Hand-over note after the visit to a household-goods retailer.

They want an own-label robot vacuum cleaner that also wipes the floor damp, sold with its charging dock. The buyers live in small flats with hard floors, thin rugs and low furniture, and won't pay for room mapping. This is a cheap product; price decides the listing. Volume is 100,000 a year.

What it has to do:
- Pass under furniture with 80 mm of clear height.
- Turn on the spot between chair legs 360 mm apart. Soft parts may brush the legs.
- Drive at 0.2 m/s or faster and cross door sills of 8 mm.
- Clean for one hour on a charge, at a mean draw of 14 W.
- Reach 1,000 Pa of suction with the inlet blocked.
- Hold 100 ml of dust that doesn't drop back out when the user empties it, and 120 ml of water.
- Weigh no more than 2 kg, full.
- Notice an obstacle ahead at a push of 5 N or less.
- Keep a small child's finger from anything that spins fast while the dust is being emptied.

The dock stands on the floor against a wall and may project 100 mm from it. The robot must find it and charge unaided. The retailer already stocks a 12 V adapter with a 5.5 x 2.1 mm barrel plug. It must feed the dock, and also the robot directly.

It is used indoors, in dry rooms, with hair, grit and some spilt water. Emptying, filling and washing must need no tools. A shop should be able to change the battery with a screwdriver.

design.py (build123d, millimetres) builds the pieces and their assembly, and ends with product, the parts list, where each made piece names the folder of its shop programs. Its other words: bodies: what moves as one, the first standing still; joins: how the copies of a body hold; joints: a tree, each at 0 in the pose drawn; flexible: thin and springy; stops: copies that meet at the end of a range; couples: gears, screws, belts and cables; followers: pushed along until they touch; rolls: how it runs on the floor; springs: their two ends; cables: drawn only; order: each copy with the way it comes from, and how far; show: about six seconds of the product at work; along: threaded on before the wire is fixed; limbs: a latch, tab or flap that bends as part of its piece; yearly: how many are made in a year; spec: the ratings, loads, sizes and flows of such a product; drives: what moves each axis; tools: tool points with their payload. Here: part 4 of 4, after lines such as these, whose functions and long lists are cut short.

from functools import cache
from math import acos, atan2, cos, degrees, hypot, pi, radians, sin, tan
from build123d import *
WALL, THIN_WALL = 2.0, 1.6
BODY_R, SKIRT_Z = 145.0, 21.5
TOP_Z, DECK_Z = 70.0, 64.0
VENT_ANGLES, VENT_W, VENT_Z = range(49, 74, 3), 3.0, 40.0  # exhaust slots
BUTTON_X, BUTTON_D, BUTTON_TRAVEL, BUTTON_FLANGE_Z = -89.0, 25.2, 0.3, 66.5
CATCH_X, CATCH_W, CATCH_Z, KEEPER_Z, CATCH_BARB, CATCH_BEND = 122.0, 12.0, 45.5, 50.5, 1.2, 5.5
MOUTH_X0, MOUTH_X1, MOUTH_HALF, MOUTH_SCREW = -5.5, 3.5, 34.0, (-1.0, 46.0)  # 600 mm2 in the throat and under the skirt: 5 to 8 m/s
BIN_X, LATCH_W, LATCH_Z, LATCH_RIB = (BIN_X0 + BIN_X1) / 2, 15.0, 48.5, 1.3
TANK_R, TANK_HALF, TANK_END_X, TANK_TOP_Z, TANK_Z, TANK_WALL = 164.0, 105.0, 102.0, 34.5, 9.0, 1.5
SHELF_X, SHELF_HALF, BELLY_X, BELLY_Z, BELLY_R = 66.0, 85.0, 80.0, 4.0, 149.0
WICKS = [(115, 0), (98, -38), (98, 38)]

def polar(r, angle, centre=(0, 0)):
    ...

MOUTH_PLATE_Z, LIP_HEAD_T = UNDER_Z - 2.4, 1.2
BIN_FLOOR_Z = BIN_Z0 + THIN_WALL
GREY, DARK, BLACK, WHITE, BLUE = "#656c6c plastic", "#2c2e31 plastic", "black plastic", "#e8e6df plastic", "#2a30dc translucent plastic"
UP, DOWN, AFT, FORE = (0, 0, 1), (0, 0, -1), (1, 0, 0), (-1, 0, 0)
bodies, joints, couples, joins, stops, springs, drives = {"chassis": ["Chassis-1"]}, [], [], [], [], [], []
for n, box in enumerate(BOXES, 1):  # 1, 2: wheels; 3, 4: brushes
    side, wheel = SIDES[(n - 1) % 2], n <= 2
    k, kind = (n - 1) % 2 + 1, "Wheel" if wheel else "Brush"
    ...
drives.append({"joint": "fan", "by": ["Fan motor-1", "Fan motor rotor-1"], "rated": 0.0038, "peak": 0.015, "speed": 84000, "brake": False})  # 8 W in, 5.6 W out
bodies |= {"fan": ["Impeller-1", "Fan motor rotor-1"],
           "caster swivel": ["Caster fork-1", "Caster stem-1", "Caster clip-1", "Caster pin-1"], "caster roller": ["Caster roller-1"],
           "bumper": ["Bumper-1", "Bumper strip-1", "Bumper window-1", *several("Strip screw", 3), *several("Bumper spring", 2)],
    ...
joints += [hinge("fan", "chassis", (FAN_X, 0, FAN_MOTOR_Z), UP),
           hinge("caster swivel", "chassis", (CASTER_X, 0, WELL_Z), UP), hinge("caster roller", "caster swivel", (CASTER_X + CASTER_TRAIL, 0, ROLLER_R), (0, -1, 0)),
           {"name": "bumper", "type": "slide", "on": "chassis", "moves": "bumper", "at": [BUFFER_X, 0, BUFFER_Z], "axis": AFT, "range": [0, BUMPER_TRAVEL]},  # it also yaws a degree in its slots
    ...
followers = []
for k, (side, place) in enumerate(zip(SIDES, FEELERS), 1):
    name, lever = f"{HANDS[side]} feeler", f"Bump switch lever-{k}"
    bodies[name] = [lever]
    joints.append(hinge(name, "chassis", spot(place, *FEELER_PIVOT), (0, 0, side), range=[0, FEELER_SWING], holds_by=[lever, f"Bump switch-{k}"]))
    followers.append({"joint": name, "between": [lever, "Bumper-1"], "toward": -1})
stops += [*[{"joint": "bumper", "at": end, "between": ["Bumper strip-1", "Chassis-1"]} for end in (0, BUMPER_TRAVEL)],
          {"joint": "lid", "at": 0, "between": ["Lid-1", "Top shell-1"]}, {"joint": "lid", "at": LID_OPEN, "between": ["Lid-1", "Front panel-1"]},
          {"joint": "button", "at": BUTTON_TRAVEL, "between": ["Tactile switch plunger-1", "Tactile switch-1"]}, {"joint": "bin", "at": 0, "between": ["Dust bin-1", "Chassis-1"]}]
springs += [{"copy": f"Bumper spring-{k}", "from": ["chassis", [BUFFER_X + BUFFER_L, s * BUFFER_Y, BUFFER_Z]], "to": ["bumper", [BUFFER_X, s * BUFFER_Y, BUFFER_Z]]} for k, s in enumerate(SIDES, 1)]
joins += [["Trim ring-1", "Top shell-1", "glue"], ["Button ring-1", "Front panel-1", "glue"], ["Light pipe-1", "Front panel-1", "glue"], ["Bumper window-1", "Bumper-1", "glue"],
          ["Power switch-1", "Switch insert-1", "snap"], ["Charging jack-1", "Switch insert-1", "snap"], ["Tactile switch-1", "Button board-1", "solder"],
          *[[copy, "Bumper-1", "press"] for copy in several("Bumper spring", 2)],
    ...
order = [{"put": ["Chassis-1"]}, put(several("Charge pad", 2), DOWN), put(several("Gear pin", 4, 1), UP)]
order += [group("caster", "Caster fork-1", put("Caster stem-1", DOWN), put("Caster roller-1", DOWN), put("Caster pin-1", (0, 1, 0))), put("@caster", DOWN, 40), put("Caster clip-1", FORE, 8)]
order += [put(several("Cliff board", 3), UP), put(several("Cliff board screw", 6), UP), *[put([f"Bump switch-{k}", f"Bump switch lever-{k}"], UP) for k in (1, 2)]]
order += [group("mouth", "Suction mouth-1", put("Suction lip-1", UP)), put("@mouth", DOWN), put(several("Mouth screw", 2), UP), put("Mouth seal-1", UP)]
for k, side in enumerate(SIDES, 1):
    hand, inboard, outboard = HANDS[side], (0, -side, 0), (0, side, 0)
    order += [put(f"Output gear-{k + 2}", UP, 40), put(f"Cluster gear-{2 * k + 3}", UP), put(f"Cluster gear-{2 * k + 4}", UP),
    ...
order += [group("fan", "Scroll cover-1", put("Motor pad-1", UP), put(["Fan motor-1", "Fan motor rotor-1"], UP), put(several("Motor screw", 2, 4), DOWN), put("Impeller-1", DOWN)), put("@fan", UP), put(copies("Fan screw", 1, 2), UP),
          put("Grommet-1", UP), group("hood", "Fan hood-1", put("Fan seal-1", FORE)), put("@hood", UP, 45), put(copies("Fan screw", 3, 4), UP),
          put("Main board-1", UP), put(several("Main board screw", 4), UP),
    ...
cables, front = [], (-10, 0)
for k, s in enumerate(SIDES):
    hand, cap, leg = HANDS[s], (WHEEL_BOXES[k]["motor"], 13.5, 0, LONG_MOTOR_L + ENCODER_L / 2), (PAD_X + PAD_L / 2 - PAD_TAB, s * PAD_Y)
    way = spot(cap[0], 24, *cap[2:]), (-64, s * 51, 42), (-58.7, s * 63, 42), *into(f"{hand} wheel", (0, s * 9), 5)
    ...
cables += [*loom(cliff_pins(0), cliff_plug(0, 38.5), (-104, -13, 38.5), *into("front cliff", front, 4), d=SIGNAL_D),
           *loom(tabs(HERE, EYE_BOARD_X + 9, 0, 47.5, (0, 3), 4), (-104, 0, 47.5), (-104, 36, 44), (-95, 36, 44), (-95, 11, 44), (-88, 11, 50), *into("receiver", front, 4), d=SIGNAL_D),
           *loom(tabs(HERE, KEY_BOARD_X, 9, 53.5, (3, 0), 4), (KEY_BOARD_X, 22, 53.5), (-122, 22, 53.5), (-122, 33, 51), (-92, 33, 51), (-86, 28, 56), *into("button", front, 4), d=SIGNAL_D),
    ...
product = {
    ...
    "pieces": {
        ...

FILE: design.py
        "Beacon emitter": {"bought": "infrared LED 5 mm, 940 nm", "finish": "clear", "grams": 0.3},
        "Grommet": {"bought": "rubber grommet for a 5 mm hole in a 1.6 mm wall", "finish": "black rubber", "material": "rubber", "grams": 0.1},
        "Pleated filter": {"bought": "pleated H10 filter element 79 x 36 x 10", "finish": "white paper", "material": "card", "grams": 5},
        "Bristle tuft": {"bought": "tuft of nylon bristles 0.2 x 64", "finish": BLACK, "material": "PA6", "grams": 0.2, "flexible": True},
        "Gear pin": {"bought": "ISO2338 2x16"}, "Caster clip": {"bought": "DIN6799 3.2"},
        "Motor screw": {"bought": "ISO7045 M2.5x5"},  # ordered with a nylon locking patch
        **{f"{use} screw": {"bought": "TAPPING 2.9x9.5"} for use in ("Shell", "Wheel", "Brush", "Housing", "Fan", "Dock")},
        **{f"{use} screw": {"bought": "TAPPING 2.2x6.5"} for use in ("Panel", "Strip", "Case", "Brush cover", "Mouth", "Hatch", "Main board", "Deck board", "Cliff board", "Contact")},
    },
    "bodies": bodies, "joints": joints, "couples": couples, "followers": followers, "joins": joins, "stops": stops, "springs": springs, "drives": drives, "order": order, "cables": cables,
    "tools": [{"on": "Dust bin-1", "at": [BIN_X, 0, BIN_FLOOR_Z], "payload_kg": 0.1}, {"on": "Tank bottom-1", "at": [*WICKS[0], BELLY_Z + TANK_WALL], "payload_kg": 0.2}],  # dust and water
    "limbs": [{"name": "catch", "of": "Lid-1", "box": [[CATCH_X - 3, -CATCH_W, CATCH_Z - 1], [CATCH_X + 2, CATCH_W, TOP_Z - WALL - 0.5]], "at": [CATCH_X - 0.6, 0, TOP_Z - WALL - 0.5], "axis": [0, 1, 0], "range": [0, CATCH_BEND]}],
    "rolls": {"along": list(FORE), "wheels": [["left wheel", "Tyre-1"], ["right wheel", "Tyre-2"], ["caster roller", "Caster roller-1"]]},
    "show": [{"move": {"button": BUTTON_TRAVEL}, "seconds": 0.3}, {"move": {"button": 0, "roll": -200, "dock": 200}, "seconds": 1.2},
             {"move": {"roll": -80, "dock": 80, "left brush": 720, "right brush": 720, "fan": 3600}, "seconds": 2.5, "steady": True},
             {"move": {"catch": CATCH_BEND}, "seconds": 0.2}, {"move": {"lid": 90}, "seconds": 1}, {"move": {"bin": 50}, "seconds": 1}],
    "spec": {"grams": 1650, "size": [351, 290, 95], "volts": 7.4, "watts": 14, "run_hours": 1,  # the mass, dock included, is an estimate
             "flows": [{"of": "air", "bar": 0.008, "in": [MOUTH_SCREW[0], 0, MOUTH_PLATE_Z], "out": [*polar(BODY_R - WALL, VENT_ANGLES[4]), VENT_Z - 8], "bore": 2}]},
}
